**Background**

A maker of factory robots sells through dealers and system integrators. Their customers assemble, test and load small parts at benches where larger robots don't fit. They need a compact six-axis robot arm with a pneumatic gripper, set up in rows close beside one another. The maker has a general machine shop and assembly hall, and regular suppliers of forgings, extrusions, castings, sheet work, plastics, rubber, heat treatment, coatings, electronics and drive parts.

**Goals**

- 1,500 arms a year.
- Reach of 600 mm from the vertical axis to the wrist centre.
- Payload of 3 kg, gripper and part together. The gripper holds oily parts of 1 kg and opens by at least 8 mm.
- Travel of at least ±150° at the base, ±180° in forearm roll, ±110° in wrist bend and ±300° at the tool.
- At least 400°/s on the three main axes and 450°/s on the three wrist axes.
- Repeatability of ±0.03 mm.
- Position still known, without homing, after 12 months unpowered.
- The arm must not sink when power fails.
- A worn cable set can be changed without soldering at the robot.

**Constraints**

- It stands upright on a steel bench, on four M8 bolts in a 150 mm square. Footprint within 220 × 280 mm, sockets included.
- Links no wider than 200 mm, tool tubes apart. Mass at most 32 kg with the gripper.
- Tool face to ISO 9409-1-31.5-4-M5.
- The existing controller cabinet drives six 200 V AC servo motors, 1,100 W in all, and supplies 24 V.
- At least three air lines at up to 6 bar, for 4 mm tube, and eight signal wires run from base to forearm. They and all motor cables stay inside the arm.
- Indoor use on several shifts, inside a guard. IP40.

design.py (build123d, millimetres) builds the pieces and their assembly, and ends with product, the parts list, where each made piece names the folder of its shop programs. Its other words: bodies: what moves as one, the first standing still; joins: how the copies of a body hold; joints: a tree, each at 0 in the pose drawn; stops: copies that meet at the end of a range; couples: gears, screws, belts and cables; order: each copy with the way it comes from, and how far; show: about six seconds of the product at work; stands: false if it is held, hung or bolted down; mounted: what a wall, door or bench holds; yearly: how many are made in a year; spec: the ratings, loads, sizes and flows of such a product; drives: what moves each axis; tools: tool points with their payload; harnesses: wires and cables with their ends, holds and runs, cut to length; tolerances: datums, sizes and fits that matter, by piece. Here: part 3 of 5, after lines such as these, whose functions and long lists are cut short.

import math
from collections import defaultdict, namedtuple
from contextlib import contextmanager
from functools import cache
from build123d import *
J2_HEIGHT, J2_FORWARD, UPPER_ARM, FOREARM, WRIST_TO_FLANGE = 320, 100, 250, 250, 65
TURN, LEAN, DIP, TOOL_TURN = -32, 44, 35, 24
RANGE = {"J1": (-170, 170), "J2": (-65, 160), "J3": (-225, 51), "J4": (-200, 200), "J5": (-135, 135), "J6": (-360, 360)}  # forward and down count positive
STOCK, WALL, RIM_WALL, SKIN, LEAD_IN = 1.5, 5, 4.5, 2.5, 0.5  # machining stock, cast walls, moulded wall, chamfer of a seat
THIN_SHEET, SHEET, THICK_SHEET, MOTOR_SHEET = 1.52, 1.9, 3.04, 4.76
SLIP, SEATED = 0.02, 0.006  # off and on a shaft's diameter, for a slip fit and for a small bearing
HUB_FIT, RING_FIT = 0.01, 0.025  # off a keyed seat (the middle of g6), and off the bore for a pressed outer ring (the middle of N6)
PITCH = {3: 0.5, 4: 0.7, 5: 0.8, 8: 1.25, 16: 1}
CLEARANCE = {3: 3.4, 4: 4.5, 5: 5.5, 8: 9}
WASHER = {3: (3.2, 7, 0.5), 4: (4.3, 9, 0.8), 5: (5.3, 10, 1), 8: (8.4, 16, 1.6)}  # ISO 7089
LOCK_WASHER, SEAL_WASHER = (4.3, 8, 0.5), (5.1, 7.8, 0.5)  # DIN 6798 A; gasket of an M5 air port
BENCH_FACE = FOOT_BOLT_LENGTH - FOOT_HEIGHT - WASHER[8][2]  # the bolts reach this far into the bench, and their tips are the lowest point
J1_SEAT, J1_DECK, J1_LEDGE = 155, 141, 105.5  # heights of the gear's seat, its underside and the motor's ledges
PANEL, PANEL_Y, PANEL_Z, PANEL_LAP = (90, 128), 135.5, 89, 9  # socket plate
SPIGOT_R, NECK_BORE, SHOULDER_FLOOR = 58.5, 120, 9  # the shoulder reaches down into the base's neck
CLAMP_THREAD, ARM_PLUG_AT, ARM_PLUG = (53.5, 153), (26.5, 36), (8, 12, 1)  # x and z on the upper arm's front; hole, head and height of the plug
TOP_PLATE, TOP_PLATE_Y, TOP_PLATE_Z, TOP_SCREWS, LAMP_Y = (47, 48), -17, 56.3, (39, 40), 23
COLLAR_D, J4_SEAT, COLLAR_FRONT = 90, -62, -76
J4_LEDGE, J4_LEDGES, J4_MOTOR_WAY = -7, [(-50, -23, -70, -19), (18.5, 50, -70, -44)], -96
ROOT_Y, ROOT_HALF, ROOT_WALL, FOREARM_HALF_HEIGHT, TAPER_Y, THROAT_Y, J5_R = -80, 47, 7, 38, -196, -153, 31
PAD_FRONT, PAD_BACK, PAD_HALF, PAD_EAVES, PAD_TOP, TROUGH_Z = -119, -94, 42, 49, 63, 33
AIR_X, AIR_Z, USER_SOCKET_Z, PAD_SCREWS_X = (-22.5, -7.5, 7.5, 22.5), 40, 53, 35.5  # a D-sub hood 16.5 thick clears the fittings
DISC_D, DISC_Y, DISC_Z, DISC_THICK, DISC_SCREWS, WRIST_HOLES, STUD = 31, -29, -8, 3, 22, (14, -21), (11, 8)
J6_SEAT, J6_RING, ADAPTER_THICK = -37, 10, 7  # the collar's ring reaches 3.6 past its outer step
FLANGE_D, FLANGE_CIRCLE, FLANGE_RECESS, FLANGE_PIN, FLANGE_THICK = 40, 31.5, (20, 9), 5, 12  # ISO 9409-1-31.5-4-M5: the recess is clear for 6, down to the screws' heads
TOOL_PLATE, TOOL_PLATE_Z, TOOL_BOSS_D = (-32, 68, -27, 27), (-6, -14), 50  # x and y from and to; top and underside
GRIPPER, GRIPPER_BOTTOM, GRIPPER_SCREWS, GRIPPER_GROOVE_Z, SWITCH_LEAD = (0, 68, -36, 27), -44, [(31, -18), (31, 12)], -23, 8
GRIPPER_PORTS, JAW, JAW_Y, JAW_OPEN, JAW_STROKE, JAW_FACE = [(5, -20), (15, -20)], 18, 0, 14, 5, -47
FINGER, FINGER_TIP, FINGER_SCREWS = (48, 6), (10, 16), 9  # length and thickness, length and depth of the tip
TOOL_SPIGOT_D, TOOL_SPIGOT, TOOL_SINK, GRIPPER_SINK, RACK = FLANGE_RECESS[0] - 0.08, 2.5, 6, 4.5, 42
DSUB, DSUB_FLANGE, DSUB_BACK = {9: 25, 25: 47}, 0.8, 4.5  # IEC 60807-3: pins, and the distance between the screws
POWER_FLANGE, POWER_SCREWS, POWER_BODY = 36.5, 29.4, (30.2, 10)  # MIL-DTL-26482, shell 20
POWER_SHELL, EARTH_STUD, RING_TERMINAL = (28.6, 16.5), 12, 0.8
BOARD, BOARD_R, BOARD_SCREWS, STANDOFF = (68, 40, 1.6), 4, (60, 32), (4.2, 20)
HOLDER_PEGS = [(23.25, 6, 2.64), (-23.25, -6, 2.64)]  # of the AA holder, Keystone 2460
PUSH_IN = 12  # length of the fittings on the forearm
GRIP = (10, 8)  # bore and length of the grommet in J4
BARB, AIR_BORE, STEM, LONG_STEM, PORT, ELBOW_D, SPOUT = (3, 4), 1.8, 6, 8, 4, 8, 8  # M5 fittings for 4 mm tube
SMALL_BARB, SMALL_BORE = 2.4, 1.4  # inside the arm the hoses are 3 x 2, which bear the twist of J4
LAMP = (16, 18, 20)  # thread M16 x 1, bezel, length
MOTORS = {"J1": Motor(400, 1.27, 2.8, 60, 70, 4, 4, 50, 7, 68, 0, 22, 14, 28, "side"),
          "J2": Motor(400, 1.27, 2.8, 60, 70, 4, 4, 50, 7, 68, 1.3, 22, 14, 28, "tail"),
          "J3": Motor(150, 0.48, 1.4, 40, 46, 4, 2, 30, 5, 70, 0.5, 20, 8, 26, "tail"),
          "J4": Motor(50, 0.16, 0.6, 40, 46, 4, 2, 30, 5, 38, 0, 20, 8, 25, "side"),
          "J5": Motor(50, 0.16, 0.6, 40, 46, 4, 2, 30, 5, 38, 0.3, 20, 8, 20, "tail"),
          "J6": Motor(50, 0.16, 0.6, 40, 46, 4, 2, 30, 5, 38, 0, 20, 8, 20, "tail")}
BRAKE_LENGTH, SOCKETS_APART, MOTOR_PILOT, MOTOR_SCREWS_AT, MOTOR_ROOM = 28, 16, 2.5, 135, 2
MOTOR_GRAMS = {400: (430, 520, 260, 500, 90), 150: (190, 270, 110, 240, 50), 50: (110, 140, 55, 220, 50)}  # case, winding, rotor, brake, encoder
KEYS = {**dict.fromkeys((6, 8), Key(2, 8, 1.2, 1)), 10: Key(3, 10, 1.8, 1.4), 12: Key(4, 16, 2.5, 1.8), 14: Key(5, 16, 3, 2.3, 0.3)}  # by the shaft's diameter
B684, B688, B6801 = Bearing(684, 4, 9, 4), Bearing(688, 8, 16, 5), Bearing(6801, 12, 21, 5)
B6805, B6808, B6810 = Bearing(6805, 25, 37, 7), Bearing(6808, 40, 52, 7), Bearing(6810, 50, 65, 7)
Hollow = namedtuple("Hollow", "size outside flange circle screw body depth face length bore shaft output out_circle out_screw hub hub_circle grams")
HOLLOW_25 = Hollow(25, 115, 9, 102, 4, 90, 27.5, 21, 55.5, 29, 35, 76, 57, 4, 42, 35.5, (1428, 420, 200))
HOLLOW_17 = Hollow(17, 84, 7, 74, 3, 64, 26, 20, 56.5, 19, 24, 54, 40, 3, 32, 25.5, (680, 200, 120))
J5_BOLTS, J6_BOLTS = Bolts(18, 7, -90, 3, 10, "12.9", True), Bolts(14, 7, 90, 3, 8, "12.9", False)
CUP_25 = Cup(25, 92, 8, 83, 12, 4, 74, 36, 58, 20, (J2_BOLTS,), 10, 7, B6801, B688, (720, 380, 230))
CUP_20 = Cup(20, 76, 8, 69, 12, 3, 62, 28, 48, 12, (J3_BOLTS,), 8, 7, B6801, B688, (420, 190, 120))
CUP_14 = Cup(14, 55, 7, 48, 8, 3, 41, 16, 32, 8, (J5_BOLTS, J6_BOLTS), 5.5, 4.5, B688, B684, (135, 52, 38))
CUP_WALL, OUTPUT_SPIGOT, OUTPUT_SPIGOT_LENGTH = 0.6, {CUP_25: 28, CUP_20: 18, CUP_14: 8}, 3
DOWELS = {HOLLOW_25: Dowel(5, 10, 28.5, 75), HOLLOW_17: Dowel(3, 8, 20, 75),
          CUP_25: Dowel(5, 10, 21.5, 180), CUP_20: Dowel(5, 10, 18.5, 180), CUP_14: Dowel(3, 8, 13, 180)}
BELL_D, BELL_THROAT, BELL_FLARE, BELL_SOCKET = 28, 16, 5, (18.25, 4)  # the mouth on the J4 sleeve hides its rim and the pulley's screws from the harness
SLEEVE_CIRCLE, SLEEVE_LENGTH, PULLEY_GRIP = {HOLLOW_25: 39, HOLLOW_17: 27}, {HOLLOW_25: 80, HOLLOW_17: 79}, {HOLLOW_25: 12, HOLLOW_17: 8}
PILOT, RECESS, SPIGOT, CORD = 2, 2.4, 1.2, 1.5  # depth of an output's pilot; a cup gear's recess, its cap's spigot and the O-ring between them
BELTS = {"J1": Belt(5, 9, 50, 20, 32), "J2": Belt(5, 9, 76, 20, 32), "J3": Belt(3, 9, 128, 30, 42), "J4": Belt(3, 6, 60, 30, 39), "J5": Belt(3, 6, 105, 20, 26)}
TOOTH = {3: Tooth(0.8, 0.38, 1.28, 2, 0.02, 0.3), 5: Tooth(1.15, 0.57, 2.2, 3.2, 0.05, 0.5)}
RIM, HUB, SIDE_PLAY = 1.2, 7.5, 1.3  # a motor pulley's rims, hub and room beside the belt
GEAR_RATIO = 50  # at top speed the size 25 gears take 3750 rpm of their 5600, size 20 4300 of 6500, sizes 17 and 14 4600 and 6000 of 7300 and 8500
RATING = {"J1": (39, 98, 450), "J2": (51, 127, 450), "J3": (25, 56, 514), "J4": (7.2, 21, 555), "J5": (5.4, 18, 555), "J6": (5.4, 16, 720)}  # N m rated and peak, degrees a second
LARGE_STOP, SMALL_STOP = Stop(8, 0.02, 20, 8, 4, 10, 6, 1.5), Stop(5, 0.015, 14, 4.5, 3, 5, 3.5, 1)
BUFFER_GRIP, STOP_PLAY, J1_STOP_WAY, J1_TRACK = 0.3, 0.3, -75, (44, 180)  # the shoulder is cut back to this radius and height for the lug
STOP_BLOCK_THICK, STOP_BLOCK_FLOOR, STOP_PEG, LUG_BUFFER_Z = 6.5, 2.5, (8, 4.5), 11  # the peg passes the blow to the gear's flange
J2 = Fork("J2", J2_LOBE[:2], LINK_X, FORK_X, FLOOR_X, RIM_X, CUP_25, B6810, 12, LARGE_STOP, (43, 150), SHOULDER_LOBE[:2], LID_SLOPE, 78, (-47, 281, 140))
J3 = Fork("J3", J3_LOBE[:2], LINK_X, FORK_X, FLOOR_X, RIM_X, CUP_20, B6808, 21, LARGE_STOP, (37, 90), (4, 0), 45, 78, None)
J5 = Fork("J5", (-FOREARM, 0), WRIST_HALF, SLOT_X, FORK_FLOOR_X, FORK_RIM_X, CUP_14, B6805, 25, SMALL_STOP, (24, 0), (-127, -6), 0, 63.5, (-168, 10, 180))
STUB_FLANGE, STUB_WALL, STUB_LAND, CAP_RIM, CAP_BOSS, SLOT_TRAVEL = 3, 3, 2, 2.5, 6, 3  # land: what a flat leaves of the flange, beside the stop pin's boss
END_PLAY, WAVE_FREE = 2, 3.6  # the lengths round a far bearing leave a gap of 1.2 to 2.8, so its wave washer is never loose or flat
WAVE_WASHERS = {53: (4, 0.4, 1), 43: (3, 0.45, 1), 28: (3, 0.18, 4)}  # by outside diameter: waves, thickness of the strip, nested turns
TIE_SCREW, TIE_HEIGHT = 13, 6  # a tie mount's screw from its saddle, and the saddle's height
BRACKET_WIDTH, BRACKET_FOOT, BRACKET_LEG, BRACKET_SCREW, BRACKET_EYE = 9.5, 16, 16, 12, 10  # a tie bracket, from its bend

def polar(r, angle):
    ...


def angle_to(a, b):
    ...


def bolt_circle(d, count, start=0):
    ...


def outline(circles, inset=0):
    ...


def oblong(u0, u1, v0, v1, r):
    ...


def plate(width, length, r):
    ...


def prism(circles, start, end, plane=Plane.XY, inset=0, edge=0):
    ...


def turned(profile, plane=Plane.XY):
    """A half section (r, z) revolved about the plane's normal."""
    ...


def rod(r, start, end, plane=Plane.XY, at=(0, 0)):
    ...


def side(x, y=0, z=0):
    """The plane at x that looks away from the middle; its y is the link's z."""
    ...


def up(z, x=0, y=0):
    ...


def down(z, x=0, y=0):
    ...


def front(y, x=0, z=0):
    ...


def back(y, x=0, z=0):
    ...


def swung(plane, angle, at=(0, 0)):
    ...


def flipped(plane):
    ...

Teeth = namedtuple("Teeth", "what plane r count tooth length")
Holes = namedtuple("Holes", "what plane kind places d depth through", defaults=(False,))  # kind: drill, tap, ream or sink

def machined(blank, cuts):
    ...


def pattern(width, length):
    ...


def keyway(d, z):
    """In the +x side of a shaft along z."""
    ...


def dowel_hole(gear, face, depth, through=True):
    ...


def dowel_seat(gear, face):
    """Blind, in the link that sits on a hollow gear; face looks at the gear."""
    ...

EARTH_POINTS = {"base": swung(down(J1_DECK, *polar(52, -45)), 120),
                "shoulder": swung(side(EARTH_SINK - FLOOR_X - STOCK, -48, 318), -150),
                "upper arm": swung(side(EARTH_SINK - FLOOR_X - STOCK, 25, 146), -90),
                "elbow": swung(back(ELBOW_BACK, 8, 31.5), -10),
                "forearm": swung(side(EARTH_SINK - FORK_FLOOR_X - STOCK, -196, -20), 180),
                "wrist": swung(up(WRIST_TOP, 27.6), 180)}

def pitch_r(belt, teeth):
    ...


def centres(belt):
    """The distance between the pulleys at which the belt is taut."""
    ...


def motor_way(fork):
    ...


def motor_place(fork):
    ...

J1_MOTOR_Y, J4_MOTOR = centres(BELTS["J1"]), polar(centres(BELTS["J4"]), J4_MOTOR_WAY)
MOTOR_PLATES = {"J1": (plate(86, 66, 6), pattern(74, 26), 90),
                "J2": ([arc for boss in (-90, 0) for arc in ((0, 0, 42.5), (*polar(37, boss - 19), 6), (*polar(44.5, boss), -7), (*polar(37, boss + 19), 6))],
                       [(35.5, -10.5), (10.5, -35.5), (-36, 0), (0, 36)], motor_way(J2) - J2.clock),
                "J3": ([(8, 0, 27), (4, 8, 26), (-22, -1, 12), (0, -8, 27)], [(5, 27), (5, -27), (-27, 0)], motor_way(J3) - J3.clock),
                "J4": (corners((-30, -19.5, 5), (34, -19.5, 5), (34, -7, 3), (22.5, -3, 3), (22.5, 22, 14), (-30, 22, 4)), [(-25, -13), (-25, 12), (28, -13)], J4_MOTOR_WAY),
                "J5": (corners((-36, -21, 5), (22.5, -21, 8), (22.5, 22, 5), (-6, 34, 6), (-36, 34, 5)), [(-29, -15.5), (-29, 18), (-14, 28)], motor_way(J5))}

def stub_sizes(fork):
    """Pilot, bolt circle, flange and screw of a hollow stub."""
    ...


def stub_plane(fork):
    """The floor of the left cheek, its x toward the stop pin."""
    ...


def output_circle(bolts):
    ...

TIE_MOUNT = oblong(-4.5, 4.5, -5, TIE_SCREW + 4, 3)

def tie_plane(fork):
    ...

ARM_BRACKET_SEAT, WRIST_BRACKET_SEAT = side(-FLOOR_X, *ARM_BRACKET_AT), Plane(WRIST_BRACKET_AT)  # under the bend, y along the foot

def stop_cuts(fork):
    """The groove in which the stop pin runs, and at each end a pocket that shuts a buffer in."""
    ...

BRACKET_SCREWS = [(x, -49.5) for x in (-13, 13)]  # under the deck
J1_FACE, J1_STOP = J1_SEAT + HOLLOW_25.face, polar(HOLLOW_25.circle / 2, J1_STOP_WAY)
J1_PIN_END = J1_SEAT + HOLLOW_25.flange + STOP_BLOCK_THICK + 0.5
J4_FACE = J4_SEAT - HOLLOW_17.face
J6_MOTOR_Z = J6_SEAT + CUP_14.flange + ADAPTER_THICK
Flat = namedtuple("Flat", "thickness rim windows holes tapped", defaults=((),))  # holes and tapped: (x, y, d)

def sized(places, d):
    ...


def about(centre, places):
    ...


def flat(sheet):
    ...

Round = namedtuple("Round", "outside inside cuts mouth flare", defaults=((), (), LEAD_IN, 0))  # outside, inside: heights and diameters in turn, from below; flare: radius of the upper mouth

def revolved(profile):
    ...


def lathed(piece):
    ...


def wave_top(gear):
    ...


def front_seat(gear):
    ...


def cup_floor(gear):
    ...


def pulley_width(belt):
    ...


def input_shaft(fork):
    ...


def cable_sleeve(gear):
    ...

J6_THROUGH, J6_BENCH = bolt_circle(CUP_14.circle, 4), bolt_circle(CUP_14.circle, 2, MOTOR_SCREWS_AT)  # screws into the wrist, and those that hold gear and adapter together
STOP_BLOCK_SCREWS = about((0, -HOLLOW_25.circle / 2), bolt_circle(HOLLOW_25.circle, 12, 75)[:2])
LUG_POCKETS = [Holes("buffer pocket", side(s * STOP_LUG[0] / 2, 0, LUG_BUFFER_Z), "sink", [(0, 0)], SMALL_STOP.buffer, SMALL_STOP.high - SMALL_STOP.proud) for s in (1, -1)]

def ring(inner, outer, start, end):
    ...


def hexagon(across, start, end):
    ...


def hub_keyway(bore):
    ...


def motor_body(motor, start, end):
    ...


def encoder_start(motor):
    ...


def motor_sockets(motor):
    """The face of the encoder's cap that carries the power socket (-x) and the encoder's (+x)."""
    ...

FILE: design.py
def motor_keyway(motor):
    return keyway(motor.shaft, motor.reach - 2 - KEYS[motor.shaft].length / 2)


def make_motor_case(motor):
    with BuildPart() as case:
        with BuildSketch():
            RectangleRounded(motor.frame, motor.frame, motor.frame / 10)
            with PolarLocations(motor.circle / 2, motor.screws, MOTOR_SCREWS_AT):
                Circle(CLEARANCE[motor.screw] / 2, mode=Mode.SUBTRACT)
        extrude(amount=-motor.flange)
        add([motor_body(motor, -motor.stack, -motor.flange), rod(motor.pilot / 2, 0, MOTOR_PILOT)])
        add(rod(0.44 * motor.frame, 4 - motor.stack, -motor.flange), mode=Mode.SUBTRACT)
        Hole(motor.shaft / 2 + 0.03)
    return case.part


def make_motor_stator(motor):
    return ring(0.5 * motor.frame + 1, 0.88 * motor.frame, 4 - motor.stack, -motor.flange)


def make_motor_rotor(motor):
    tail = encoder_start(motor) - 4
    with BuildPart() as rotor:
        add([rod(motor.shaft / 2, tail, motor.reach), rod(0.25 * motor.frame, 5 - motor.stack, -motor.flange - 1), rod(0.25 * motor.frame, tail, tail + 1)])  # shaft, magnets, code disc
        chamfer(rotor.edges().sort_by(Axis.Z)[-1], LEAD_IN)
        if motor.brake:
            add(rod(0.38 * motor.frame, -motor.stack - 6, -motor.stack - 3))
    return machined(rotor.part, [motor_keyway(motor)])


def make_motor_brake(motor):
    with BuildPart() as brake:
        add(motor_body(motor, encoder_start(motor), -motor.stack))
        add(rod(0.4 * motor.frame, -motor.stack - 6.3, -motor.stack - 2.7), mode=Mode.SUBTRACT)
        add(rod(motor.shaft / 2 + 1, encoder_start(motor), 0), mode=Mode.SUBTRACT)
    return brake.part


def make_motor_encoder(motor):
    start = encoder_start(motor)
    with BuildPart() as cap:
        add(motor_body(motor, start - motor.encoder, start))
        chamfer(cap.edges().group_by(Axis.Z)[0], 1.5)
        add(rod(0.25 * motor.frame + 1, start - 7, start), mode=Mode.SUBTRACT)
        for x, width, height, depth in ((-SOCKETS_APART / 2, 10.3, 7.3, 6.2), (SOCKETS_APART / 2, 9.2, 4.6, 3.2)):  # Micro-Fit 2x3, JST GH 6
            with BuildSketch(swung(motor_sockets(motor), 0, (x, 0))):
                Rectangle(width, height)
            extrude(amount=-depth, mode=Mode.SUBTRACT)
    return cap.part


# Strain wave gears: the flange seats on z = 0; a cup gear's output looks down, a hollow gear's up
def raceway(gear):
    """Height and half size of the crossed rollers' track, and where the lip seal beside it starts and ends."""
    size = min(4, (gear.body - gear.output) / 5 - 0.3)
    if isinstance(gear, Hollow):
        return 8, size, gear.face - 6, gear.face - 3
    end = 3 - gear.reach
    return end + 1.8 * size + 0.2, size, end, end + 0.8 * size


def make_gear_rollers(gear, play=0):
    (z, size, *_), r = raceway(gear), gear.output / 2 + 0.2
    return revolved(about((r, z), bolt_circle(2 * (size + play), 4)))


def make_gear_seal(gear):
    _, size, start, end = raceway(gear)
    return ring(gear.output + 0.06, gear.output + 2 * size, start, end)


def make_cup_housing(gear):
    r, teeth, end, top = gear.body / 2, 1.27 * gear.size + 0.3, 3 - gear.reach, gear.flange
    with BuildPart() as housing:
        add(revolved([(gear.output / 2 + 0.03, end), (r - 1, end), (r - SLIP / 2, end + 1), (r - SLIP / 2, 0), (gear.outside / 2 - SLIP / 2, 0), (gear.outside / 2 - SLIP / 2, top), (r, top), (r, top - RECESS),
                      (teeth, top - RECESS), (teeth, cup_floor(gear) - 1.3), (gear.output / 2 + 0.03, cup_floor(gear) - 1.3)]))
        add([make_gear_rollers(gear), make_gear_seal(gear)], mode=Mode.SUBTRACT)
        with PolarLocations(gear.circle / 2, gear.screws):
            Hole(CLEARANCE[gear.screw] / 2)
    return housing.part


def output_threads(gear):
    if isinstance(gear, Hollow):
        return Holes("output threads", up(gear.face), "tap", bolt_circle(gear.out_circle, 12), gear.out_screw, 2.5 * gear.out_screw, True)
    return Holes("output threads", down(-gear.reach), "tap", [at for bolts in gear.bolts for at in output_circle(bolts)], gear.bolts[0].d, min(gear.disc - 1, 11), True)


def output_dowel(gear):
    face = up(gear.face) if isinstance(gear, Hollow) else flipped(up(-gear.reach))
    return dowel_hole(gear, face, DOWELS[gear].length / 2)


def make_flexspline(gear):
    r, cup, floor, seat = (gear.output - SLIP) / 2, 1.27 * gear.size, cup_floor(gear), gear.rear
    spigot, tip = (OUTPUT_SPIGOT[gear] - HUB_FIT) / 2, -gear.reach - OUTPUT_SPIGOT_LENGTH
    blank = revolved([(0, tip), (spigot - 0.3, tip), (spigot, tip + 0.3), (spigot, -gear.reach),
                      (r - LEAD_IN, -gear.reach), (r, LEAD_IN - gear.reach), (r, floor - 1), (cup, floor - 1), (cup, wave_top(gear)), (cup - CUP_WALL, wave_top(gear)),
                      (cup - CUP_WALL, floor), (seat.outside / 2 + SLIP / 4, floor), (seat.outside / 2 + SLIP / 4, floor - seat.width), (seat.outside / 2 - 1, floor - seat.width),
                      (seat.outside / 2 - 1, floor - seat.width - 1), (0, floor - seat.width - 1)])
    return machined(blank - make_gear_rollers(gear, 0.05), [output_threads(gear), output_dowel(gear)])


def set_thread(bore, hub, z, d):
    return Holes("set screw", back(hub / 2, 0, z), "tap", [(0, 0)], d, (hub - bore) / 2 + 1, True)


def wave_thread(gear):
    return set_thread(gear.front.bore, gear.front.bore + 10, gear.flange - RECESS - gear.teeth - gear.hub / 2, 4 if gear.hub > 5 else 3)


def make_wave_generator(gear):
    cam, bore, low = 1.27 * gear.size - CUP_WALL - 0.1, gear.front.bore / 2, gear.flange - RECESS - gear.teeth
    blank = revolved([(bore, low - gear.hub), (bore + 5, low - gear.hub), (bore + 5, low), (cam, low), (cam, wave_top(gear)), (bore, wave_top(gear))])  # drawn round
    return machined(blank - hub_keyway(gear.front.bore), [wave_thread(gear)])


def input_end(gear):
    return gear.face + 1 - gear.length


def input_threads(gear):
    return Holes("pulley threads", down(input_end(gear)), "tap", bolt_circle(gear.hub_circle, 6), 3, 5, True)


def make_hollow_housing(gear):
    r, top, bore = (gear.body - SLIP) / 2, gear.face - 3, gear.shaft / 2 + 0.03
    with BuildPart() as housing:
        add(revolved([(bore, -gear.depth), (r - 1, -gear.depth), (r, 1 - gear.depth), (r, 0), (gear.outside / 2, 0), (gear.outside / 2, gear.flange), (r, gear.flange), (r, top),
                      (gear.output / 2 + 0.03, top), (gear.output / 2 + 0.03, 2), (bore, 2)]))
        add([make_gear_rollers(gear), make_gear_seal(gear)], mode=Mode.SUBTRACT)
        with PolarLocations(gear.circle / 2, 12):
            Hole(CLEARANCE[gear.screw] / 2)
        if gear is HOLLOW_25:
            with PolarLocations(gear.circle / 2, 1, J1_STOP_WAY + 180):
                Hole(STOP_PEG[0] / 2)
    return housing.part


def make_hollow_output(gear):
    blank = lathed(Round((2.3, gear.output - SLIP, gear.face), (2.3, gear.shaft + 1, gear.face)))
    return machined(blank - make_gear_rollers(gear, 0.05), [output_threads(gear), output_dowel(gear)])


def make_hollow_input(gear):
    return lathed(Round((input_end(gear), gear.hub, -gear.depth - 0.4, gear.shaft, gear.face + 1), (input_end(gear), gear.bore, gear.face + 1), [input_threads(gear)]))


# Belts: the motor's pulley at the origin, the gear's on +x
def belt_geometry(belt):
    r1, r2, apart = pitch_r(belt, belt.driver), pitch_r(belt, belt.driven), centres(belt)
    lean = math.asin((r1 - r2) / apart)
    return r1, r2, apart, lean, apart * math.cos(lean)


def pulley_clocks(belt):
    """How far the two pulleys are turned for their grooves to meet the belt's teeth."""
    r1, r2, _, lean, run = belt_geometry(belt)
    return math.degrees(math.pi / 2 - lean + belt.pitch / 2 / r1), math.degrees(math.pi / 2 - lean + (run - belt.pitch / 2) % belt.pitch / r2)


def make_belt(belt):
    (r1, r2, apart, lean, run), tooth = belt_geometry(belt), TOOTH[belt.pitch]
    wrap = r2 * (math.pi - 2 * lean)

    def point(s, out):
        if s < run:
            return (r1 + out) * math.sin(lean) + s * math.cos(lean), (r1 + out) * math.cos(lean) - s * math.sin(lean)
        if s < run + wrap:
            return about((apart, 0), [polar(r2 + out, 90 - math.degrees(lean + (s - run) / r2))])[0]
        if s < 2 * run + wrap:
            x, y = point(2 * run + wrap - s, out)
            return x, -y
        return polar(r1 + out, math.degrees(lean - (s - 2 * run - wrap) / r1) - 90)

    flank = [(0.46 * tooth.groove, -tooth.land), (0.22 * tooth.groove, -tooth.land - 0.85 * tooth.depth)]
    teeth = [point((k + 0.5) * belt.pitch + u, out) for k in range(belt.teeth) for u, out in [(-u, out) for u, out in flank] + flank[::-1]]
    with BuildPart() as loop:
        extrude(Face(outline([(0, 0, r1 + tooth.back), (apart, 0, r2 + tooth.back)]), [Wire.make_polygon(teeth)]), amount=belt.width, dir=(0, 0, 1))
    return loop.part


Pulley = namedtuple("Pulley", "belt teeth bore hub")  # hub: above (1) or below (-1), with rims, or neither; the teeth are centred on z = 0


def pulley_hub(pulley):
    return min(pulley.bore + 12, round(2 * pitch_r(pulley.belt, pulley.teeth)) - 3, 24)


def pulley_thread(pulley):
    across = pulley_hub(pulley) if pulley.hub else 2 * pitch_r(pulley.belt, pulley.teeth)
    return set_thread(pulley.bore, across, pulley.hub * (pulley_width(pulley.belt) + HUB) / 2, 4)


def make_pulley(pulley):
    tooth, half = TOOTH[pulley.belt.pitch], pulley_width(pulley.belt) / 2
    r = pitch_r(pulley.belt, pulley.teeth) - tooth.land
    with BuildPart() as wheel:
        add(machined(rod(r, -half, half), [Teeth("grooves", up(half), r, pulley.teeth, tooth, 2 * half)]))
        if pulley.hub:
            add([rod(r + 2, s * half, s * (half - RIM)) for s in (1, -1)])
            add(rod(pulley_hub(pulley) / 2, pulley.hub * half, pulley.hub * (half + HUB)))
        Hole(pulley.bore / 2)
        add(hub_keyway(pulley.bore), mode=Mode.SUBTRACT)
    return machined(wheel.part, [pulley_thread(pulley)])


MOTOR_PULLEYS = {joint: Pulley(belt, belt.driver, MOTORS[joint].shaft, 1 if joint == "J1" else -1) for joint, belt in BELTS.items()}
GEAR_PULLEYS = {fork.name: Pulley(BELTS[fork.name], BELTS[fork.name].driven, fork.gear.front.bore - 2, 0) for fork in (J2, J3, J5)}


# Sockets and fittings: the plate's face on z = 0
POWER_PINS = [(0, 0), *bolt_circle(7, 6), *bolt_circle(15, 14), *bolt_circle(22, 20)]


def dsub_pins(pins):
    return [(2.77 * ((count - 1) / 2 - k), y) for count, y in ((pins // 2 + 1, 1.42), (pins // 2, -1.42)) for k in range(count)]


def make_dsub(pins):
    apart = DSUB[pins]
    with BuildPart() as socket:
        with BuildSketch():
            RectangleRounded(apart + 5.8, 12.5, 1)
            with PolarLocations(apart / 2, 2):
                Circle(1.6, mode=Mode.SUBTRACT)
        extrude(amount=DSUB_FLANGE)
        with BuildSketch() as shell:
            Trapezoid(apart - 7.5, 8.3, 80, rotation=180)
            fillet(shell.vertices(), 2.5)
        extrude(amount=6.5)
        with BuildSketch():
            RectangleRounded(apart - 6, 10.4, 2)
        extrude(amount=-DSUB_BACK)
        with Locations((0, 0, 6.5)), Locations(dsub_pins(pins)):
            Hole(0.6, 4)
    return socket.part


def make_power_socket():
    with BuildPart() as socket:
        with BuildSketch():
            RectangleRounded(POWER_FLANGE, POWER_FLANGE, 4)
            with GridLocations(POWER_SCREWS, POWER_SCREWS, 2, 2):
                Circle(CLEARANCE[3] / 2, mode=Mode.SUBTRACT)
        extrude(amount=SKIN)
        add([rod(POWER_BODY[0] / 2, -POWER_BODY[1], 0), ring(POWER_SHELL[0] - 3, POWER_SHELL[0], 0, POWER_SHELL[1])])
        with Locations((0, 0, 6)), Locations(POWER_PINS):
            Cylinder(0.75, 8)
    return socket.part


def barb(start, way=1, d=BARB[0], bore=AIR_BORE):
    length = BARB[1]
    return [(d / 2 - 0.2, start), (d / 2 - 0.2, start + way * length / 2), (d / 2 + 0.2, start + way * length / 2), (d / 2 - 0.3, start + way * length), (bore / 2, start + way * length)]


def make_bulkhead_fitting():
    with BuildPart() as fitting:
        add([revolved([*barb(-STEM, -1, SMALL_BARB, SMALL_BORE)[::-1], (2.5, -STEM), (2.5, 3), *barb(3, bore=SMALL_BORE)]), hexagon(8, 0, 3)])
        Hole(SMALL_BORE / 2)
    return fitting.part


def make_port_fitting():
    with BuildPart() as fitting:
        add([revolved([(AIR_BORE / 2, -PORT), (2.5, -PORT), (2.5, 3), *barb(3)]), hexagon(7, 0, 3)])
        Hole(AIR_BORE / 2)
    return fitting.part


def make_push_in_fitting():
    with BuildPart() as fitting:
        add([hexagon(ELBOW_D, 0, 4), rod(2.5, -LONG_STEM, 0), rod(ELBOW_D / 2 - 0.2, 0, PUSH_IN - 2), rod(2.8, 0, PUSH_IN), rod(ELBOW_D / 2 - 0.2, PUSH_IN - 1, PUSH_IN)])
        with Locations((0, 0, PUSH_IN)):
            CounterBoreHole(AIR_BORE / 2, 2, PUSH_IN - 2)
    return fitting.part


SPOUT_PLANE = front(0, 0, ELBOW_D - 2)


def make_elbow_fitting():
    """It screws onto the stem of a push-in fitting, behind the plate; the barb points along -y."""
    with BuildPart() as fitting:
        add([hexagon(ELBOW_D, 0, 3), rod(ELBOW_D / 2 - 0.2, 0, ELBOW_D + 1), turned([(SMALL_BORE / 2, 0), (2.2, 0), (2.2, SPOUT - BARB[1]), *barb(SPOUT - BARB[1], 1, SMALL_BARB, SMALL_BORE)], SPOUT_PLANE)])
        add([rod(2.5, 0, PORT + 0.6), rod(AIR_BORE / 2 + 0.3, 0, ELBOW_D - 0.5), rod(SMALL_BORE / 2, 0, SPOUT, SPOUT_PLANE)], mode=Mode.SUBTRACT)
    return fitting.part


def make_cable_grommet():
    return ring(GRIP[0], cable_sleeve(HOLLOW_17).inside[1] + 0.3, -GRIP[1], 0)


def make_blanking_plug():
    hole, head, height = ARM_PLUG
    return revolved([(0, height), (head / 2 - height, height), (head / 2, 0.3), (head / 2, 0), (hole / 2 + 0.15, 0), (hole / 2 + 0.15, -4), (hole / 2 - 0.3, -5), (hole / 2 - 1, -5), (hole / 2 - 1, 0), (0, 0)])


def make_lamp():
    thread, bezel, length = LAMP
    return revolved([(0, -length), (thread / 2 - 2, -length), (thread / 2 - 2, -10), (thread / 2, -9), (thread / 2, 0), (bezel / 2, 0), (bezel / 2, 1.5), (bezel / 2 - 1, 2.5),
                     (thread / 2 - 1, 2.5), (thread / 2 - 1, 1.5), (thread / 2, 1.5), (thread / 2, 0.5), (0, 0.5)])


def make_lamp_lens():
    with BuildPart() as lens:
        add([rod(LAMP[0] / 2, 0.5, 1.5), rod(LAMP[0] / 2 - 1, 1.5, 4.5)])  # the bezel is rolled over its rim
        fillet(lens.edges().sort_by(Axis.Z)[-1], 1.8)
    return lens.part


def make_tie_mount():
    with BuildPart() as mount:
        with BuildSketch():
            add(Face(outline(TIE_MOUNT)))
            with Locations((0, TIE_SCREW)):
                Circle(CLEARANCE[3] / 2, mode=Mode.SUBTRACT)
        extrude(amount=2)
        Box(9, 6, TIE_HEIGHT, align=(Align.CENTER, Align.CENTER, Align.MIN))
        with Locations((0, 0, 3.25)):
            Box(6, 6, 2.5, mode=Mode.SUBTRACT)
    return mount.part


def make_battery_board():
    return flat(Flat(BOARD[2], plate(*BOARD[:2], BOARD_R), [], sized(pattern(*BOARD_SCREWS), 3.2) + HOLDER_PEGS))


# The gripper, in the flange's frame; its jaws about the middle of its guide
GRIPPER_X = (GRIPPER[0] + GRIPPER[1]) / 2
GRIPPER_PORT_THREADS = Holes("air ports", Plane((GRIPPER[0], 0, 0), (0, -1, 0), (-1, 0, 0)), "tap", [(-y, z) for y, z in GRIPPER_PORTS], 5, PORT + 0.6, True)
GRIPPER_THREADS = Holes("gripper screws", up(TOOL_PLATE_Z[1]), "tap", GRIPPER_SCREWS, 4, 8, True)
JAW_THREADS = Holes("finger screws", down(JAW_FACE, (JAW_OPEN + JAW) / 2), "tap", bolt_circle(FINGER_SCREWS, 2, 90), 4, 6.5, True)
SWITCH_PLANES = [side(GRIPPER[1], y, GRIPPER_GROOVE_Z) for y in (GRIPPER[2] + 1.2, GRIPPER[3] - 1.2)]


def block(x0, x1, y0, y1, z0, z1):
    return Pos(x0, y0, z0) * Solid.make_box(x1 - x0, y1 - y0, z1 - z0)


def make_gripper_body():
    low, top, end, rack = GRIPPER_BOTTOM, TOOL_PLATE_Z[1], JAW_OPEN / 2 + JAW, (RACK + JAW_STROKE) / 2
    with BuildPart() as body:
        add(prism(oblong(*GRIPPER, 1), low, top))
        with Locations((GRIPPER_X, JAW_Y)):
            add([block(-end, end, -JAW / 2 - 0.05, JAW / 2 + 0.05, low, low + 4.05), block(-end, end, -JAW / 2 - 2.05, JAW / 2 + 2.05, low + 1.95, low + 4.05),
                 block(-rack, rack, -5.8, 5.8, low + 4, low + 9.55)], mode=Mode.SUBTRACT)
        add([rod(2, GRIPPER[0] - GRIPPER[1], 0, plane) for plane in SWITCH_PLANES], mode=Mode.SUBTRACT)
        add(rod(1.5, 0, -4, front(GRIPPER[2], GRIPPER[1] - 18, low + 5)), mode=Mode.SUBTRACT)
    return machined(body.part, [GRIPPER_PORT_THREADS, GRIPPER_THREADS])


def make_gripper_jaw():
    low, start, end = GRIPPER_BOTTOM, JAW_OPEN / 2, JAW_OPEN / 2 + JAW
    with BuildPart() as jaw:
        add([block(start, end, -JAW / 2, JAW / 2, JAW_FACE, low + 4), block(start, end, -JAW / 2 - 2, JAW / 2 + 2, low + 2, low + 4),
             block(start, end - 2, 0.75, 5.75, low + 4, low + 5), block((JAW_STROKE - RACK) / 2, (JAW_STROKE + RACK) / 2, 0.75, 5.75, low + 4.5, low + 9.5)])
    return machined(jaw.part, [JAW_THREADS])


def make_gripper_switch():
    return revolved([(0, -14), (2, -14), (2, -1), (1.5, 0), (0, 0)])


# ---------------------------------------------------------------- the parts list
PIECES = {}
WHITE, TEAL = "white paint", "#2a9db5 paint"


def made(material, finish, *names):
    PIECES.update({name: {"folder": name.lower().replace(" ", "_"), "material": material, "finish": finish} for name in names})


def bought(name, title, material, finish, grams, threads=(), **more):
    PIECES[name] = {"bought": title, "material": material, "finish": finish, "grams": grams, **({"threads": threads} if threads else {}), **more}


def rounded(vector):
    return [round(value, 5) for value in vector]


def threads_of(holes, male=False):
    return [{"male": male, "d": holes.d, "pitch": PITCH[holes.d], "from": rounded(holes.plane.from_local_coords((x, y, 0))),
             "to": rounded(holes.plane.from_local_coords((x, y, -holes.depth)))} for x, y in holes.places]


def stem(d, length):
    return threads_of(Holes("stem", Plane.XY, "tap", [(0, 0)], d, length), True)


made("aluminium A356", WHITE, "Base", "Shoulder", "Upper arm", "Elbow", "Forearm", "Wrist")  # the foundry heat treats them to T6 before they are milled
made("ABS", TEAL, "Shoulder cover", "Arm cover", "Fork cover")
made("ABS", "white plastic", "Wrist cap", "Elbow cover")
made("TPE", "white plastic", "Throat cover")
made("foam", "grey foam", "Shoulder gasket", "Arm gasket", "Fork gasket", "Elbow gasket", "Wrist gasket")
made("rubber NBR", "black rubber", "Large stop buffer", "Small stop buffer", "Finger pad")  # the buffers 90 Shore A, the pads 60
made("aluminium 5052-H32", WHITE, "Shoulder lid", "Elbow plate")
made("steel DC01", WHITE, "Fitting plate")
made("steel DC01", "zinc steel", "Bottom plate", "Socket plate", "Battery door", "Base bracket", "Elbow bracket", "Tie bracket", *[f"{joint} motor plate" for joint in BELTS])
made("aluminium 6061-T6", "aluminium", "J2 gear cap", "J3 gear cap", "J5 gear cap", "J2 stub", "J3 stub", "J5 stub", "J1 gear pulley", "J4 gear pulley", "Motor adapter", "Finger")
made("aluminium 6061-T6", "#c9a884 aluminium", "Gripper plate")
made("steel C45", "steel", "Large input shaft", "Small input shaft", "J4 collar", "Tool flange")
made("alloy steel 42CrMo4", "steel", "Large stop pin", "Small stop pin", "Stop block")
made("steel C45", "blackened steel", "J6 collar", "Wrist stud")
made("brass C360", "brass", "Wrist disc")
made("acetal (POM)", "white plastic", "J1 cable sleeve", "Bell mouth")
made("aluminium 6061-T6", "dark grey paint", "J4 cable sleeve")  # coated with PTFE
made("FR4", "green", "Battery board")

for joint, motor in MOTORS.items():
    title = f"AC servo motor {motor.watts} W, 200 V, {motor.torque} N m, frame {motor.frame}, 17-bit absolute encoder, shaft seal, {motor.sockets} sockets" + f", 24 V brake {motor.brake} N m" * bool(motor.brake)
    looks = (("case", "aluminium", "aluminium"), ("stator", "copper", "copper"), ("rotor", "steel", "steel"), ("brake", "steel", "blackened steel"), ("encoder", "PBT", "black plastic"))
    for (part, material, finish), grams in zip(looks, MOTOR_GRAMS[motor.watts]):
        if part != "brake" or motor.brake:
            bought(f"{joint} motor {part}", title, material, finish, grams)
# J2 takes the high-torque grade (51 N m rated, 127 peak). Without lip seals on its input the J4 gear drags 0.06 of the 0.21 N m that it gets, which leaves 7.4 N m at the joint.
for gear, torque, option in ((HOLLOW_25, 39, ""), (CUP_25, 51, ", high-torque grade"), (CUP_20, 25, ""), (HOLLOW_17, 16, ", gap seals on the input"), (CUP_14, 5.4, "")):
    kind = type(gear).__name__
    title = f"strain wave reducer, {kind.lower()} type, size {gear.size}, {GEAR_RATIO} to 1, {torque} N m, with crossed roller bearing{option}"
    parts = (("housing", ()), ("output", threads_of(output_threads(gear))), ("wave generator", threads_of(input_threads(gear) if kind == "Hollow" else wave_thread(gear))))
    for (part, threads), grams in zip(parts, gear.grams):
        bought(f"{kind} gear {gear.size} {part}", title, "steel", "blackened steel" if part == "housing" else "steel", grams, threads)
    bought(f"{kind} gear {gear.size} rollers", title, "steel", "chrome", round(0.035 * gear.output * raceway(gear)[1] ** 2))
    bought(f"{kind} gear {gear.size} lip seal", title, "rubber NBR", "black rubber", 2)
for joint, belt in BELTS.items():
    length = belt.pitch * belt.teeth
    bought(f"{joint} belt", f"timing belt HTD {belt.pitch}M, {belt.width} wide, endless, {length} long, {belt.teeth} teeth", "rubber", "black rubber", round(length * belt.width * belt.pitch / 1370), flexible=True)
for role, pulleys in (("motor", MOTOR_PULLEYS), ("gear", GEAR_PULLEYS)):
    for joint, pulley in pulleys.items():
        bought(f"{joint} {role} pulley", f"timing pulley HTD {pulley.belt.pitch}M, {pulley.teeth} teeth, {pulley.belt.width} mm belt, bore {pulley.bore} H7, keyway and set screw" + ", no hub or rims" * (not pulley.hub),
               "aluminium 6061", "aluminium", round(pitch_r(pulley.belt, pulley.teeth) ** 2 * pulley_width(pulley.belt) / 115), threads_of(pulley_thread(pulley)))
for part in ("inner", "outer"):
    PIECES.update({f"Bearing {bearing.number} {part} ring": {"bought": f"BEARING {bearing.number}"} for bearing in (B684, B688, B6801, B6805)})
    for bearing, load, grams in ((B6808, 3.4, 16), (B6810, 6.1, 25)):
        bought(f"Bearing {bearing.number} {part} ring", f"thin section bearing {bearing.bore} x {bearing.outside} x {bearing.width}, radial, {load} kN", "steel", "steel", grams)
PIECES.update({f"O-ring {gear.body - 2 * CORD:g}": {"bought": f"ORING {gear.body - 2 * CORD:g}x{CORD}"} for gear in (CUP_25, CUP_20, CUP_14)})
PIECES.update({**{f"Washer M{d}": {"bought": f"ISO7089 M{d}"} for d in WASHER}, "Nut M4": {"bought": "ISO4032 M4"}, "Nut M5": {"bought": "ISO4035 M5"},
               "Earth stud": {"bought": f"STUD M4x{EARTH_STUD}"}, "Tool dowel": {"bought": "ISO2338 5x10"}, "Board standoff": {"bought": f"STANDOFF M3x{STANDOFF[1]}"}})
for dowel in DOWELS.values():
    bought(f"Output dowel {dowel.d}", f"diamond locating pin {dowel.d} x {dowel.length}, hardened, shank m6, head f8", "steel", "steel", round(dowel.d ** 2 * dowel.length / 175, 1))
for key in KEYS.values():
    bought(f"Parallel key {key.width}", f"parallel key DIN6885 A {key.width} x {key.width} x {key.length}, steel C45", "steel C45", "steel", round(key.width ** 2 * (key.length - 0.215 * key.width) * 0.00785, 2))
for pins in DSUB:
    bought(f"D-sub {pins} socket", f"D-sub {pins} panel socket with solder cups", "steel", "nickel", 3 + pins // 2)
bought("Power socket", "circular flange socket MIL-DTL-26482 20-41, 41 pins size 20 with solder cups for AWG24 to 20, 600 V 7.5 A", "aluminium", "nickel", 36)
bought("Jack screw", "D-sub jack screw, hexagon 4.75 x 5, stud M3 x 4", "brass", "nickel", 1, stem(3, 4))
bought("Bulkhead fitting", "reducing bulkhead hose fitting M5, barbs for 4 and 3 mm tube", "brass", "nickel", 3, stem(5, STEM))
bought("Push-in fitting", "miniature push-in fitting M5, long stem, for 4 mm tube", "brass", "nickel", 4, stem(5, LONG_STEM))
bought("Elbow fitting", "swivel hose elbow M5 female, barb for 3 mm tube", "brass", "brass", 3, threads_of(Holes("socket", down(0), "tap", [(0, 0)], 5, PORT + 0.6)))
bought("Port fitting", "hose fitting M5 with its gasket, barb for 4 mm tube", "brass", "nickel", 2, stem(5, PORT))
bought("Earth lock washer", "serrated lock washer DIN 6798 A 4.3", "steel", "zinc steel", 0.1)
bought("Sealing washer", "sealing washer for M5 air ports, coated stainless steel", "stainless steel", "stainless steel", 0.1)
bought("Cable grommet", f"split rubber cable grommet, bore {GRIP[0]}", "rubber", "black rubber", 1.3)
bought("Blanking plug", "push-in blanking plug for an 8 mm hole, white", "TPE", "white plastic", 0.2)
bought("Tie mount", "screw-on cable tie mount M3", "PA6", "white plastic", 0.6)
LAMP_TITLE, GRIPPER_TITLE = "LED indicator M16 x 1, green, 24 V 0.5 W", "flat pneumatic parallel gripper, twin cylinder bore 16 with rack and pinion, 90 N at 5 bar, stroke 10, with two 24 V reed switches"
bought("Lamp", LAMP_TITLE, "brass", "chrome", 12, stem(LAMP[0], 9))
bought("Lamp lens", LAMP_TITLE, "PC", "#8fe39a plastic", 0.4)
bought("Gripper body", GRIPPER_TITLE, "aluminium", "#c9a884 aluminium", 320, threads_of(GRIPPER_PORT_THREADS) + threads_of(GRIPPER_THREADS))
bought("Gripper jaw", GRIPPER_TITLE, "steel", "steel", 26, threads_of(JAW_THREADS))
bought("Gripper switch", GRIPPER_TITLE, "PBT", "black plastic", 0.4)


# ---------------------------------------------------------------- putting it together
LINKS = ["base", "shoulder", "upper arm", "elbow", "forearm", "wrist", "hand"]
POSE = {"J1": TURN, "J2": LEAN, "J3": DIP - LEAN, "J4": 0, "J5": 90 - DIP, "J6": TOOL_TURN}
FRAME = {"base": Location((0, 0, BENCH_FACE))}
for parent, link, move in zip(LINKS, LINKS[1:], (Rot(0, 0, TURN), Pos(0, *J2.centre) * Rot(LEAN, 0, 0), Pos(0, *J3.centre) * Rot(DIP - LEAN, 0, 0), Location(),
                                                 Pos(0, *J5.centre) * Rot(-DIP, 0, 0), Pos(0, 0, -WRIST_TO_FLANGE) * Rot(0, 0, TOOL_TURN))):
    FRAME[link] = FRAME[parent] * move
PLACES, BODIES, JOINS, JOINTS, COUPLES, DRIVES, MOTOR_FACES, BENCHES = defaultdict(list), defaultdict(list), [], [], [], [], {}, [[]]


def spot(link, point):
    return rounded((FRAME[link] * Pos(point)).position)


def heading(link, way):
    return rounded((FRAME[link] * Pos(Vector(way).normalized())).position - FRAME[link].position)


def fit(name, link, plane, body=None):
    """A copy of a piece on a plane of a link; it moves with that link, or with the body named."""
    PLACES[name].append(FRAME[link] * plane.location)
    BODIES[body or link].append(f"{name}-{len(PLACES[name])}")
    return BODIES[body or link][-1]


def put(copies, link, plane, travel):
    """A step of the order: the copies come down the plane's normal, or up it if the travel is negative."""
    BENCHES[-1].append({"put": copies, **({"from": heading(link, plane.z_dir * travel), "travel": abs(travel)} if travel else {})})
    return copies


def reroute(link, *moves):
    """The last step's way out, in several moves."""
    BENCHES[-1][-1] = {"put": BENCHES[-1][-1]["put"], "path": [rounded((FRAME[link] * Pos(move)).position - FRAME[link].position) for move in moves]}


def mount(name, link, plane, travel=0, body=None):
    return put([fit(name, link, plane, body)], link, plane, travel)[0]


def mount_all(name, link, plane, places, travel, body=None):
    return put([fit(name, link, swung(plane, 0, at[:2]), body) for at in places], link, plane, travel)


def screws(d, length, link, plane, places=((0, 0),), kind="Cap", body=None, lock="thread lock", grade=""):
    size = f"M{d}x{length} {grade}".strip()
    name = f"{kind} screw {size}" + f" with {lock}" * bool(lock)
    PIECES[name] = {"bought": f"{dict(Cap='ISO4762', Button='ISO7380', Set='ISO4026')[kind]} {size}", "finish": "blackened steel" if grade else "zinc steel"}
    return mount_all(name, link, plane, places, length + 2, body)


def output_screws(bolts, link, seat):
    if bolts.washers:
        mount_all(f"Washer M{bolts.d}", link, seat, output_circle(bolts), 12)
    screws(bolts.d, bolts.length, link, seat.offset(WASHER[bolts.d][2] * bolts.washers), output_circle(bolts), grade=bolts.grade)


def slot_screws(length, link, plane, places):
    """They hold a motor's plate where its belt is taut."""
    mount_all("Washer M4", link, plane, places, 12)
    screws(4, length, link, plane.offset(WASHER[4][2]), places)


def on(plane, local):
    """A piece's own plane, where the piece stands on a link's."""
    return Plane(plane.location * local.location)


def fit_key(d, way, link, shaft, body):
    mount(f"Parallel key {KEYS[d].width}", link, on(shaft, swung(way.plane, 90)), 4, body)


def set_screw(thread, bore, link, plane, body):
    """Its tip bears on the shaft, a quarter turn from the key."""
    length = thread.d + 1
    screws(thread.d, length, link, on(plane, back(bore / 2 + length, 0, thread.plane.origin.Z)), kind="Set", body=body)
    BENCHES[-1][-1]["travel"] = round(thread.depth + 3)


def press(*pairs):
    JOINS.extend([*pair, "press"] for pair in pairs)


@contextmanager
def bench(name, link, plane, travel):
    """What is built aside, and then goes in as one."""
    BENCHES.append([])
    yield
    steps = BENCHES.pop()
    BENCHES[-1].append({"group": name, "steps": steps})
    put([f"@{name}"], link, plane, travel)


def hinge(name, on, moves, plane):
    limits = {"range": [end - POSE[name] for end in RANGE[name]]} if name in RANGE else {}
    JOINTS.append({"name": name, "type": "hinge", "on": on, "moves": moves, "at": spot(on, plane.origin), "axis": heading(on, plane.z_dir), **limits})


def fit_bearing(bearing, link, plane, inner_body, outer_body, travel):
    return put([fit(f"Bearing {bearing.number} inner ring", link, plane, inner_body), fit(f"Bearing {bearing.number} outer ring", link, plane, outer_body)], link, plane, travel)


def fit_wave_washer(outside, link, plane):
    waves, strip, turns = WAVE_WASHERS[outside]
    nested = f", {turns} nested turns" * (turns > 1)
    bought(f"Wave washer {outside}", f"bearing preload wave washer {outside - 3} x {outside} x {strip}, {waves} waves{nested}, {WAVE_FREE} high when free",
           "spring steel", "steel", round(outside * turns * strip / 32, 1), flexible=True)
    mount(f"Wave washer {outside}", link, plane, 35)


def fit_shim(outside, link, plane):
    bought(f"Bearing shim {outside}", f"shim ring {outside - 3} x {outside}, picked from 0.2 to 0.8 in steps of 0.05", "steel", "steel", round(outside / 60, 1))
    mount(f"Bearing shim {outside}", link, plane, 35)


def stop_size(stop):
    return "Large" if stop is LARGE_STOP else "Small"


def fit_stop(stop, link, plane, travel):
    press((mount(f"{stop_size(stop)} stop pin", link, plane, travel), f"{link.capitalize()}-1"))


def fit_buffers(stop, link, pockets, holder):
    press(*[(buffer, holder) for buffer in mount_all(f"{stop_size(stop)} stop buffer", link, pockets.plane.offset(-pockets.depth), pockets.places, 10)])


def fit_dowel(gear, link, plane, output):
    """Pressed into a cup gear's output while the cup is empty, with the anvil under its floor."""
    hole = output_dowel(gear)
    press((mount(f"Output dowel {hole.d}", link, on(plane, swung(hole.plane.offset(-hole.depth), DOWELS[gear].angle, hole.places[0])), 8), output))

def fit_link_dowel(gear, link, face):
    """A hollow gear's housing covers the back of its output, so the dowel is pressed into the bare link, with the anvil under the seat of the output screws."""
    seat = dowel_seat(gear, face)
    plane = swung(face.offset(-seat.depth), angle_to((0, 0), *seat.places), *seat.places)
    press((mount(f"Output dowel {DOWELS[gear].d}", link, plane, 10), f"{link.capitalize()}-1"))


def fit_tie_bracket(link, seat, hanging=False):
    """Its leg stands on the ledge, or hangs past the ledge's edge."""
    plane = flipped(seat.offset(SHEET)) if hanging else swung(seat, 180)
    mount("Tie bracket", link, plane, -35 if hanging else 20)
    screws(3, 8, link, seat.offset(SHEET), [(0, BRACKET_SCREW)])
    return plane


def fit_gear(gear, outer, seat, inner, output):
    """Housing, rollers, seal and output; seat and output are the gear's plane in the two links."""
    name = f"{type(gear).__name__} gear {gear.size}"
    return [fit(f"{name} {part}", outer, seat) for part in ("housing", "rollers", "lip seal")] + [fit(f"{name} output", inner, output)]


def fit_motor(joint, link, face, shaft, travel=0):
    """The motor on its face."""
    motor, (rated, peak, speed) = MOTORS[joint], RATING[joint]
    parts = [fit(f"{joint} motor {part}", link, face) for part in ("stator", "case", "encoder", "brake")[:3 + bool(motor.brake)]]
    rotor = fit(f"{joint} motor rotor", link, Plane(face.origin, shaft.x_dir, face.z_dir), f"{joint} rotor")
    put(parts + [rotor], link, face, travel)
    MOTOR_FACES[joint] = link, face
    hinge(f"{joint} rotor", link, f"{joint} rotor", Plane(face.origin, shaft.x_dir, shaft.z_dir))
    DRIVES.append({"joint": joint, "by": [parts[0], rotor], "rated": rated, "peak": peak, "speed": speed, "brake": bool(motor.brake)})


def motor_screws(motor, length, link, face):
    screws(motor.screw, length, link, flipped(face.offset(-motor.flange)), bolt_circle(motor.circle, motor.screws, -MOTOR_SCREWS_AT))


def gear_pulley_plane(joint, run):
    return swung(run, pulley_clocks(BELTS[joint])[1], (centres(BELTS[joint]), 0))


def reduce(joint, follower, wave, output):
    COUPLES.append({"follows": follower, "drive": joint, "ratio": -GEAR_RATIO, "between": [wave, output], "unit": True})


def belt_drive(joint, link, face, run, travel):
    """Motor, plate, pulley and belt. run: the belt's middle plane, from the motor toward the gear; the plate is screwed down from the side that it comes from.

    The endless belt goes in on the motor's pulley and slides onto the gear's, which has no rims, with the motor 1.5 slack.
    """
    motor, belt, pulley, rotor = MOTORS[joint], BELTS[joint], MOTOR_PULLEYS[joint], f"{joint} rotor"
    wheel = swung(run, pulley_clocks(belt)[0])
    with bench(f"{joint} motor", link, face, travel):
        fit_motor(joint, link, face, wheel)
        mount(f"{joint} motor plate", link, face, motor.reach + 2)
        motor_screws(motor, motor.flange + 5, link, face)
        fit_key(motor.shaft, motor_keyway(motor), link, Plane(face.origin, wheel.x_dir, face.z_dir), rotor)
        driver = mount(f"{joint} motor pulley", link, wheel, motor.reach, rotor)
        set_screw(pulley_thread(pulley), pulley.bore, link, wheel, rotor)
        loop = mount(f"{joint} belt", link, run.offset(-belt.width / 2))
        reroute(link, run.x_dir * -centres(belt), run.z_dir * motor.reach)
    COUPLES.append({"follows": rotor, "drive": f"{joint} input", "between": [driver, f"{joint} gear pulley-1"], "belt": loop})


def hollow_joint(joint, gear, outer, inner, seat, clock, run):
    """A hollow gear with its pulley, set into the outer link."""
    body, wheel = f"{joint} input", gear_pulley_plane(joint, run)
    shaft = Plane(seat.origin, wheel.x_dir, seat.z_dir)
    with bench(f"{joint} gear", outer, seat, 100):
        parts, wave = fit_gear(gear, outer, swung(seat, clock), inner, seat), fit(f"Hollow gear {gear.size} wave generator", outer, shaft, body)
        put(parts + [wave], outer, seat, 0)
        mount(f"{joint} gear pulley", outer, shaft.offset(input_end(gear)), -10, body)
        screws(3, PULLEY_GRIP[gear] + 4, outer, flipped(shaft.offset(input_end(gear) - PULLEY_GRIP[gear])), bolt_circle(gear.hub_circle, 6), body=body)
    hinge(joint, outer, inner, seat)
    hinge(body, outer, body, seat)
    reduce(joint, body, wave, parts[-1])


def bolt_to_output(joint, gear, link, floor, length):
    screws(gear.out_screw, length, link, floor, bolt_circle(gear.out_circle, 12))
    mount(f"{joint} cable sleeve", link, floor, 170)
    screws(3, 8, link, floor.offset(STUB_FLANGE), bolt_circle(SLEEVE_CIRCLE[gear], 2))


def belt_plane(fork):
    return swung(side(fork.belt_x, *motor_place(fork)), motor_way(fork) + 180)


def fork_joint(fork, outer, inner, way_in):
    """The inner link between the cheeks of the outer: gear, input shaft and pulley on the right, bearing, stub and stop on the left."""
    joint, gear, far, body = fork.name, fork.gear, fork.far, f"{fork.name} input"
    right, left = side(fork.floor, *fork.centre), stub_plane(fork)
    wheel = gear_pulley_plane(joint, belt_plane(fork))
    turning, (wave_keyway, pulley_keyway) = Plane(right.origin, wheel.x_dir, right.z_dir), input_shaft(fork).cuts
    with bench(inner, outer, way_in, 140):
        casting = mount(inner.capitalize(), inner, Plane.XY)
        far_rings = fit_bearing(far, inner, side(far.width - fork.link), outer, inner, 12)
        fit_buffers(fork.stop, inner, stop_cuts(fork)[1], casting)
    with bench(f"{joint} gear", outer, right, 60):
        output = put(fit_gear(gear, outer, right, inner, side(fork.floor)), outer, right, 0)[-1]
        fit_dowel(gear, inner, side(fork.floor), output)
    output_screws(gear.bolts[0], inner, side(-1).offset(-1 - fork.web))
    with bench(f"{joint} input shaft", outer, right, 45):
        shaft = mount("Small input shaft" if gear is CUP_14 else "Large input shaft", outer, turning, 0, body)
        fit_key(gear.front.bore, wave_keyway, outer, turning, body)
        wave = mount(f"Cup gear {gear.size} wave generator", outer, turning, -35, body)
        set_screw(wave_thread(gear), gear.front.bore, outer, turning, body)
        front_rings = fit_bearing(gear.front, outer, right.offset(front_seat(gear)), body, outer, 30)
        rear_rings = fit_bearing(gear.rear, outer, right.offset(cup_floor(gear) - gear.rear.width), body, inner, -10)
    fit_shim(gear.front.outside, outer, right.offset(front_seat(gear) + gear.front.width))
    mount(f"O-ring {gear.body - 2 * CORD:g}", outer, right.offset(gear.flange - (RECESS + SPIGOT) / 2), 30)
    mount(f"{joint} gear cap", outer, right.offset(gear.flange), 30)
    screws(gear.screw, 16, outer, right.offset(gear.flange + CAP_RIM), bolt_circle(gear.circle, gear.screws))
    fit_key(GEAR_PULLEYS[joint].bore, pulley_keyway, outer, turning, body)
    mount(f"{joint} gear pulley", outer, wheel, 20, body)
    set_screw(pulley_thread(GEAR_PULLEYS[joint]), GEAR_PULLEYS[joint].bore, outer, wheel, body)
    hinge(joint, outer, inner, right)
    hinge(body, outer, body, right)
    reduce(joint, body, wave, output)
    _, circle, _, screw = stub_sizes(fork)
    fit_wave_washer(far.bore + 3, outer, side(-fork.link, *fork.centre))
    mount(f"{joint} stub", outer, left, 35)
    screws(screw, 8, outer, left.offset(STUB_FLANGE), bolt_circle(circle, 4, 45))
    press((far_rings[1], casting), (rear_rings[0], shaft), (front_rings[0], shaft))  # the rings that turn; the others slide
    fit_stop(fork.stop, outer, side(-fork.inner, *about(fork.centre, [polar(*fork.stop_at)])[0]), 35)
    if fork.tie:
        mount("Tie mount", outer, tie_plane(fork), 20)
        screws(3, 8, outer, tie_plane(fork).offset(2), [(0, TIE_SCREW)])


def fork_motor(fork, link):
    face = swung(side(fork.floor, *motor_place(fork)), fork.clock)
    belt_drive(fork.name, link, face, belt_plane(fork), 140)
    slot_screws(12, link, face.offset(MOTOR_SHEET), MOTOR_PLATES[fork.name][1])


def fit_dsub(pins, link, plane):
    socket = mount(f"D-sub {pins} socket", link, plane, 10)
    mount_all("Jack screw", link, plane.offset(DSUB_FLANGE), bolt_circle(DSUB[pins], 2), 12)
    return socket


# Base and J1
J1_MOTOR_FACE, J1_RUN = up(J1_LEDGE - MOTOR_SHEET, 0, J1_MOTOR_Y), swung(up(J1_SEAT + input_end(HOLLOW_25) - 6.5, 0, J1_MOTOR_Y), -90)
mount("Base", "base", Plane.XY)
mount("Base bracket", "base", swung(up(J1_DECK, 0, BRACKET_SCREWS[0][1]), 180))
reroute("base", (0, 0, -2), (0, 12, 0), (0, 0, -150))
screws(4, 8, "base", down(J1_DECK - SHEET), BRACKET_SCREWS)
hollow_joint("J1", HOLLOW_25, "base", "shoulder", up(J1_SEAT), 0, J1_RUN)
J1_FLANGE = up(J1_SEAT + HOLLOW_25.flange)
STOP_BLOCK_PLANE = swung(J1_FLANGE, J1_STOP_WAY + 90, (-J1_STOP[0], -J1_STOP[1]))
screws(4, 16, "base", J1_FLANGE, bolt_circle(HOLLOW_25.circle, 12, J1_STOP_WAY + 165)[2:])
with bench("stop block", "base", STOP_BLOCK_PLANE, 45):
    stop_block = mount("Stop block", "base", STOP_BLOCK_PLANE)
    for pocket in LUG_POCKETS:
        fit_buffers(SMALL_STOP, "base", pocket._replace(plane=on(STOP_BLOCK_PLANE, pocket.plane)), stop_block)
screws(4, 20, "base", STOP_BLOCK_PLANE.offset(STOP_BLOCK_FLOOR), STOP_BLOCK_SCREWS)
belt_drive("J1", "base", J1_MOTOR_FACE, J1_RUN, -140)
reroute("base", (0, 0, -32), (0, 19, 0), (0, 0, -110))
slot_screws(12, "base", flipped(J1_MOTOR_FACE), MOTOR_PLATES["J1"][1])
with bench("shoulder", "shoulder", Plane.XY, 40):
    mount("Shoulder", "shoulder", Plane.XY)
    fit_link_dowel(HOLLOW_25, "shoulder", down(J1_FACE))
    fit_stop(LARGE_STOP, "shoulder", down(J1_PIN_END + LARGE_STOP.seat, *J1_STOP), 20)
bolt_to_output("J1", HOLLOW_25, "shoulder", up(J1_FACE + SHOULDER_FLOOR), 16)

# J2, J3 and J4
fork_joint(J2, "shoulder", "upper arm", Plane(Rot(LEAN, 0, 0)))
fork_motor(J2, "shoulder")
fork_joint(J3, "upper arm", "elbow", Plane.XY)
ARM_BRACKET = fit_tie_bracket("upper arm", ARM_BRACKET_SEAT, True)
fork_motor(J3, "upper arm")
J4_MOTOR_FACE, J4_RUN = front(J4_LEDGE + MOTOR_SHEET, *J4_MOTOR), swung(front(J4_SEAT - input_end(HOLLOW_17) + 4.2, *J4_MOTOR), J4_MOTOR_WAY + 180)
belt_drive("J4", "elbow", J4_MOTOR_FACE, J4_RUN, -80)  # before the gear: no belt passes between its pulley and the output screws of J3
*J4_BRACKET_SCREWS, J4_PLATE_SCREW = [(x, -z) for x, z in MOTOR_PLATES["J4"][1]]
slot_screws(12, "elbow", flipped(J4_MOTOR_FACE), [J4_PLATE_SCREW])  # finger tight until the gear's pulley is in the slack belt
mount("J4 collar", "elbow", swung(front(J4_SEAT), 15), 20)
hollow_joint("J4", HOLLOW_17, "elbow", "forearm", front(J4_SEAT), 15, J4_RUN)
screws(3, 25, "elbow", front(J4_SEAT - HOLLOW_17.flange), bolt_circle(HOLLOW_17.circle, 12, 15))
mount("Elbow bracket", "elbow", swung(flipped(J4_MOTOR_FACE), 180, J4_BRACKET_SCREWS[1]), 70)  # on two screws, so it stays put while the plate slides under it
screws(4, 14, "elbow", flipped(J4_MOTOR_FACE).offset(SHEET), J4_BRACKET_SCREWS)
LAMP_PLANE = up(TOP_PLATE_Z, 0, LAMP_Y)
put([fit(name, "elbow", LAMP_PLANE) for name in ("Lamp", "Lamp lens")], "elbow", LAMP_PLANE, 25)
with bench("forearm", "forearm", front(0), 20):
    mount("Forearm", "forearm", Plane.XY)
    fit_link_dowel(HOLLOW_17, "forearm", back(J4_FACE))
bolt_to_output("J4", HOLLOW_17, "forearm", front(J4_FACE - ROOT_WALL), 12)
press((mount("Bell mouth", "forearm", back(J4_FACE - ROOT_WALL + SLEEVE_LENGTH[HOLLOW_17] - BELL_SOCKET[1]), 70), "J4 cable sleeve-1"))

# J5 and J6
fork_joint(J5, "forearm", "wrist", front(0))
J6_PLANE, J6_OUTPUT, J6_MOTOR_FACE = up(J6_SEAT), up(J6_SEAT + WRIST_TO_FLANGE), down(J6_MOTOR_Z)
with bench("J6 drive", "wrist", J6_PLANE, -90):
    mount("Motor adapter", "wrist", J6_PLANE.offset(CUP_14.flange))
    hinge("J6", "wrist", "hand", J6_PLANE)
    fit_motor("J6", "wrist", J6_MOTOR_FACE, J6_PLANE, -25)
    motor_screws(MOTORS["J6"], 10, "wrist", J6_MOTOR_FACE)
    fit_key(MOTORS["J6"].shaft, motor_keyway(MOTORS["J6"]), "wrist", flipped(up(J6_MOTOR_Z)), "J6 rotor")
    wave = mount("Cup gear 14 wave generator", "wrist", J6_PLANE, -15, "J6 rotor")
    set_screw(wave_thread(CUP_14), MOTORS["J6"].shaft, "wrist", J6_PLANE, "J6 rotor")
    mount(f"O-ring {CUP_14.body - 2 * CORD:g}", "wrist", J6_PLANE.offset(CUP_14.flange - (RECESS + SPIGOT) / 2), -20)
    with bench("J6 gear", "wrist", J6_PLANE, -20):
        output = put(fit_gear(CUP_14, "wrist", J6_PLANE, "hand", J6_OUTPUT), "wrist", J6_PLANE, 0)[-1]
        fit_dowel(CUP_14, "hand", J6_OUTPUT, output)
    reduce("J6", "J6 rotor", wave, output)
    mount("J6 collar", "wrist", J6_PLANE, -20)
    screws(3, 22, "wrist", down(J6_SEAT - J6_RING), [(-x, y) for x, y in J6_BENCH])
screws(3, 30, "wrist", down(J6_SEAT - J6_RING), J6_THROUGH)
mount("Tool flange", "hand", Plane.XY, -15)
output_screws(J6_BOLTS, "hand", down(FLANGE_RECESS[1]))
WRIST_BRACKET = fit_tie_bracket("wrist", WRIST_BRACKET_SEAT)
DISC_PLANE = front(DISC_Y, 0, DISC_Z)
mount("Wrist disc", "wrist", DISC_PLANE, 10)
screws(3, 8, "wrist", DISC_PLANE.offset(DISC_THICK), bolt_circle(DISC_SCREWS, 2), "Button")
mount("Wrist stud", "wrist", DISC_PLANE.offset(DISC_THICK), 10)
screws(5, 16, "wrist", DISC_PLANE.offset(DISC_THICK + STUD[1]))
EARTH_WASHERS = [mount("Earth lock washer", link, face, 12) for link, face in EARTH_POINTS.items()]

# The arm's and the wrist's harnesses are threaded now, while the forearm is still empty
press((fit("Cable grommet", "forearm", front(J4_FACE - ROOT_WALL - STUB_FLANGE + 1)), "J4 cable sleeve-1"))
BENCHES[-1].append({"put": ["Cable grommet-1"], "in_place": "opened"})  # closed round the harness, then pushed into the sleeve

# Sockets, on the forearm and at the back of the base
PAD_PLANE, PANEL_PLANE = front(PAD_FRONT), back(PANEL_Y, 0, PANEL_Z)
PUSH_INS = [swung(PAD_PLANE.offset(THICK_SHEET + SEAL_WASHER[2]), 0, (x, AIR_Z)) for x in AIR_X]
ELBOWS = [swung(back(PAD_FRONT + SEAL_WASHER[2], x, AIR_Z), math.degrees(math.atan2(x, AIR_Z))) for x in AIR_X]
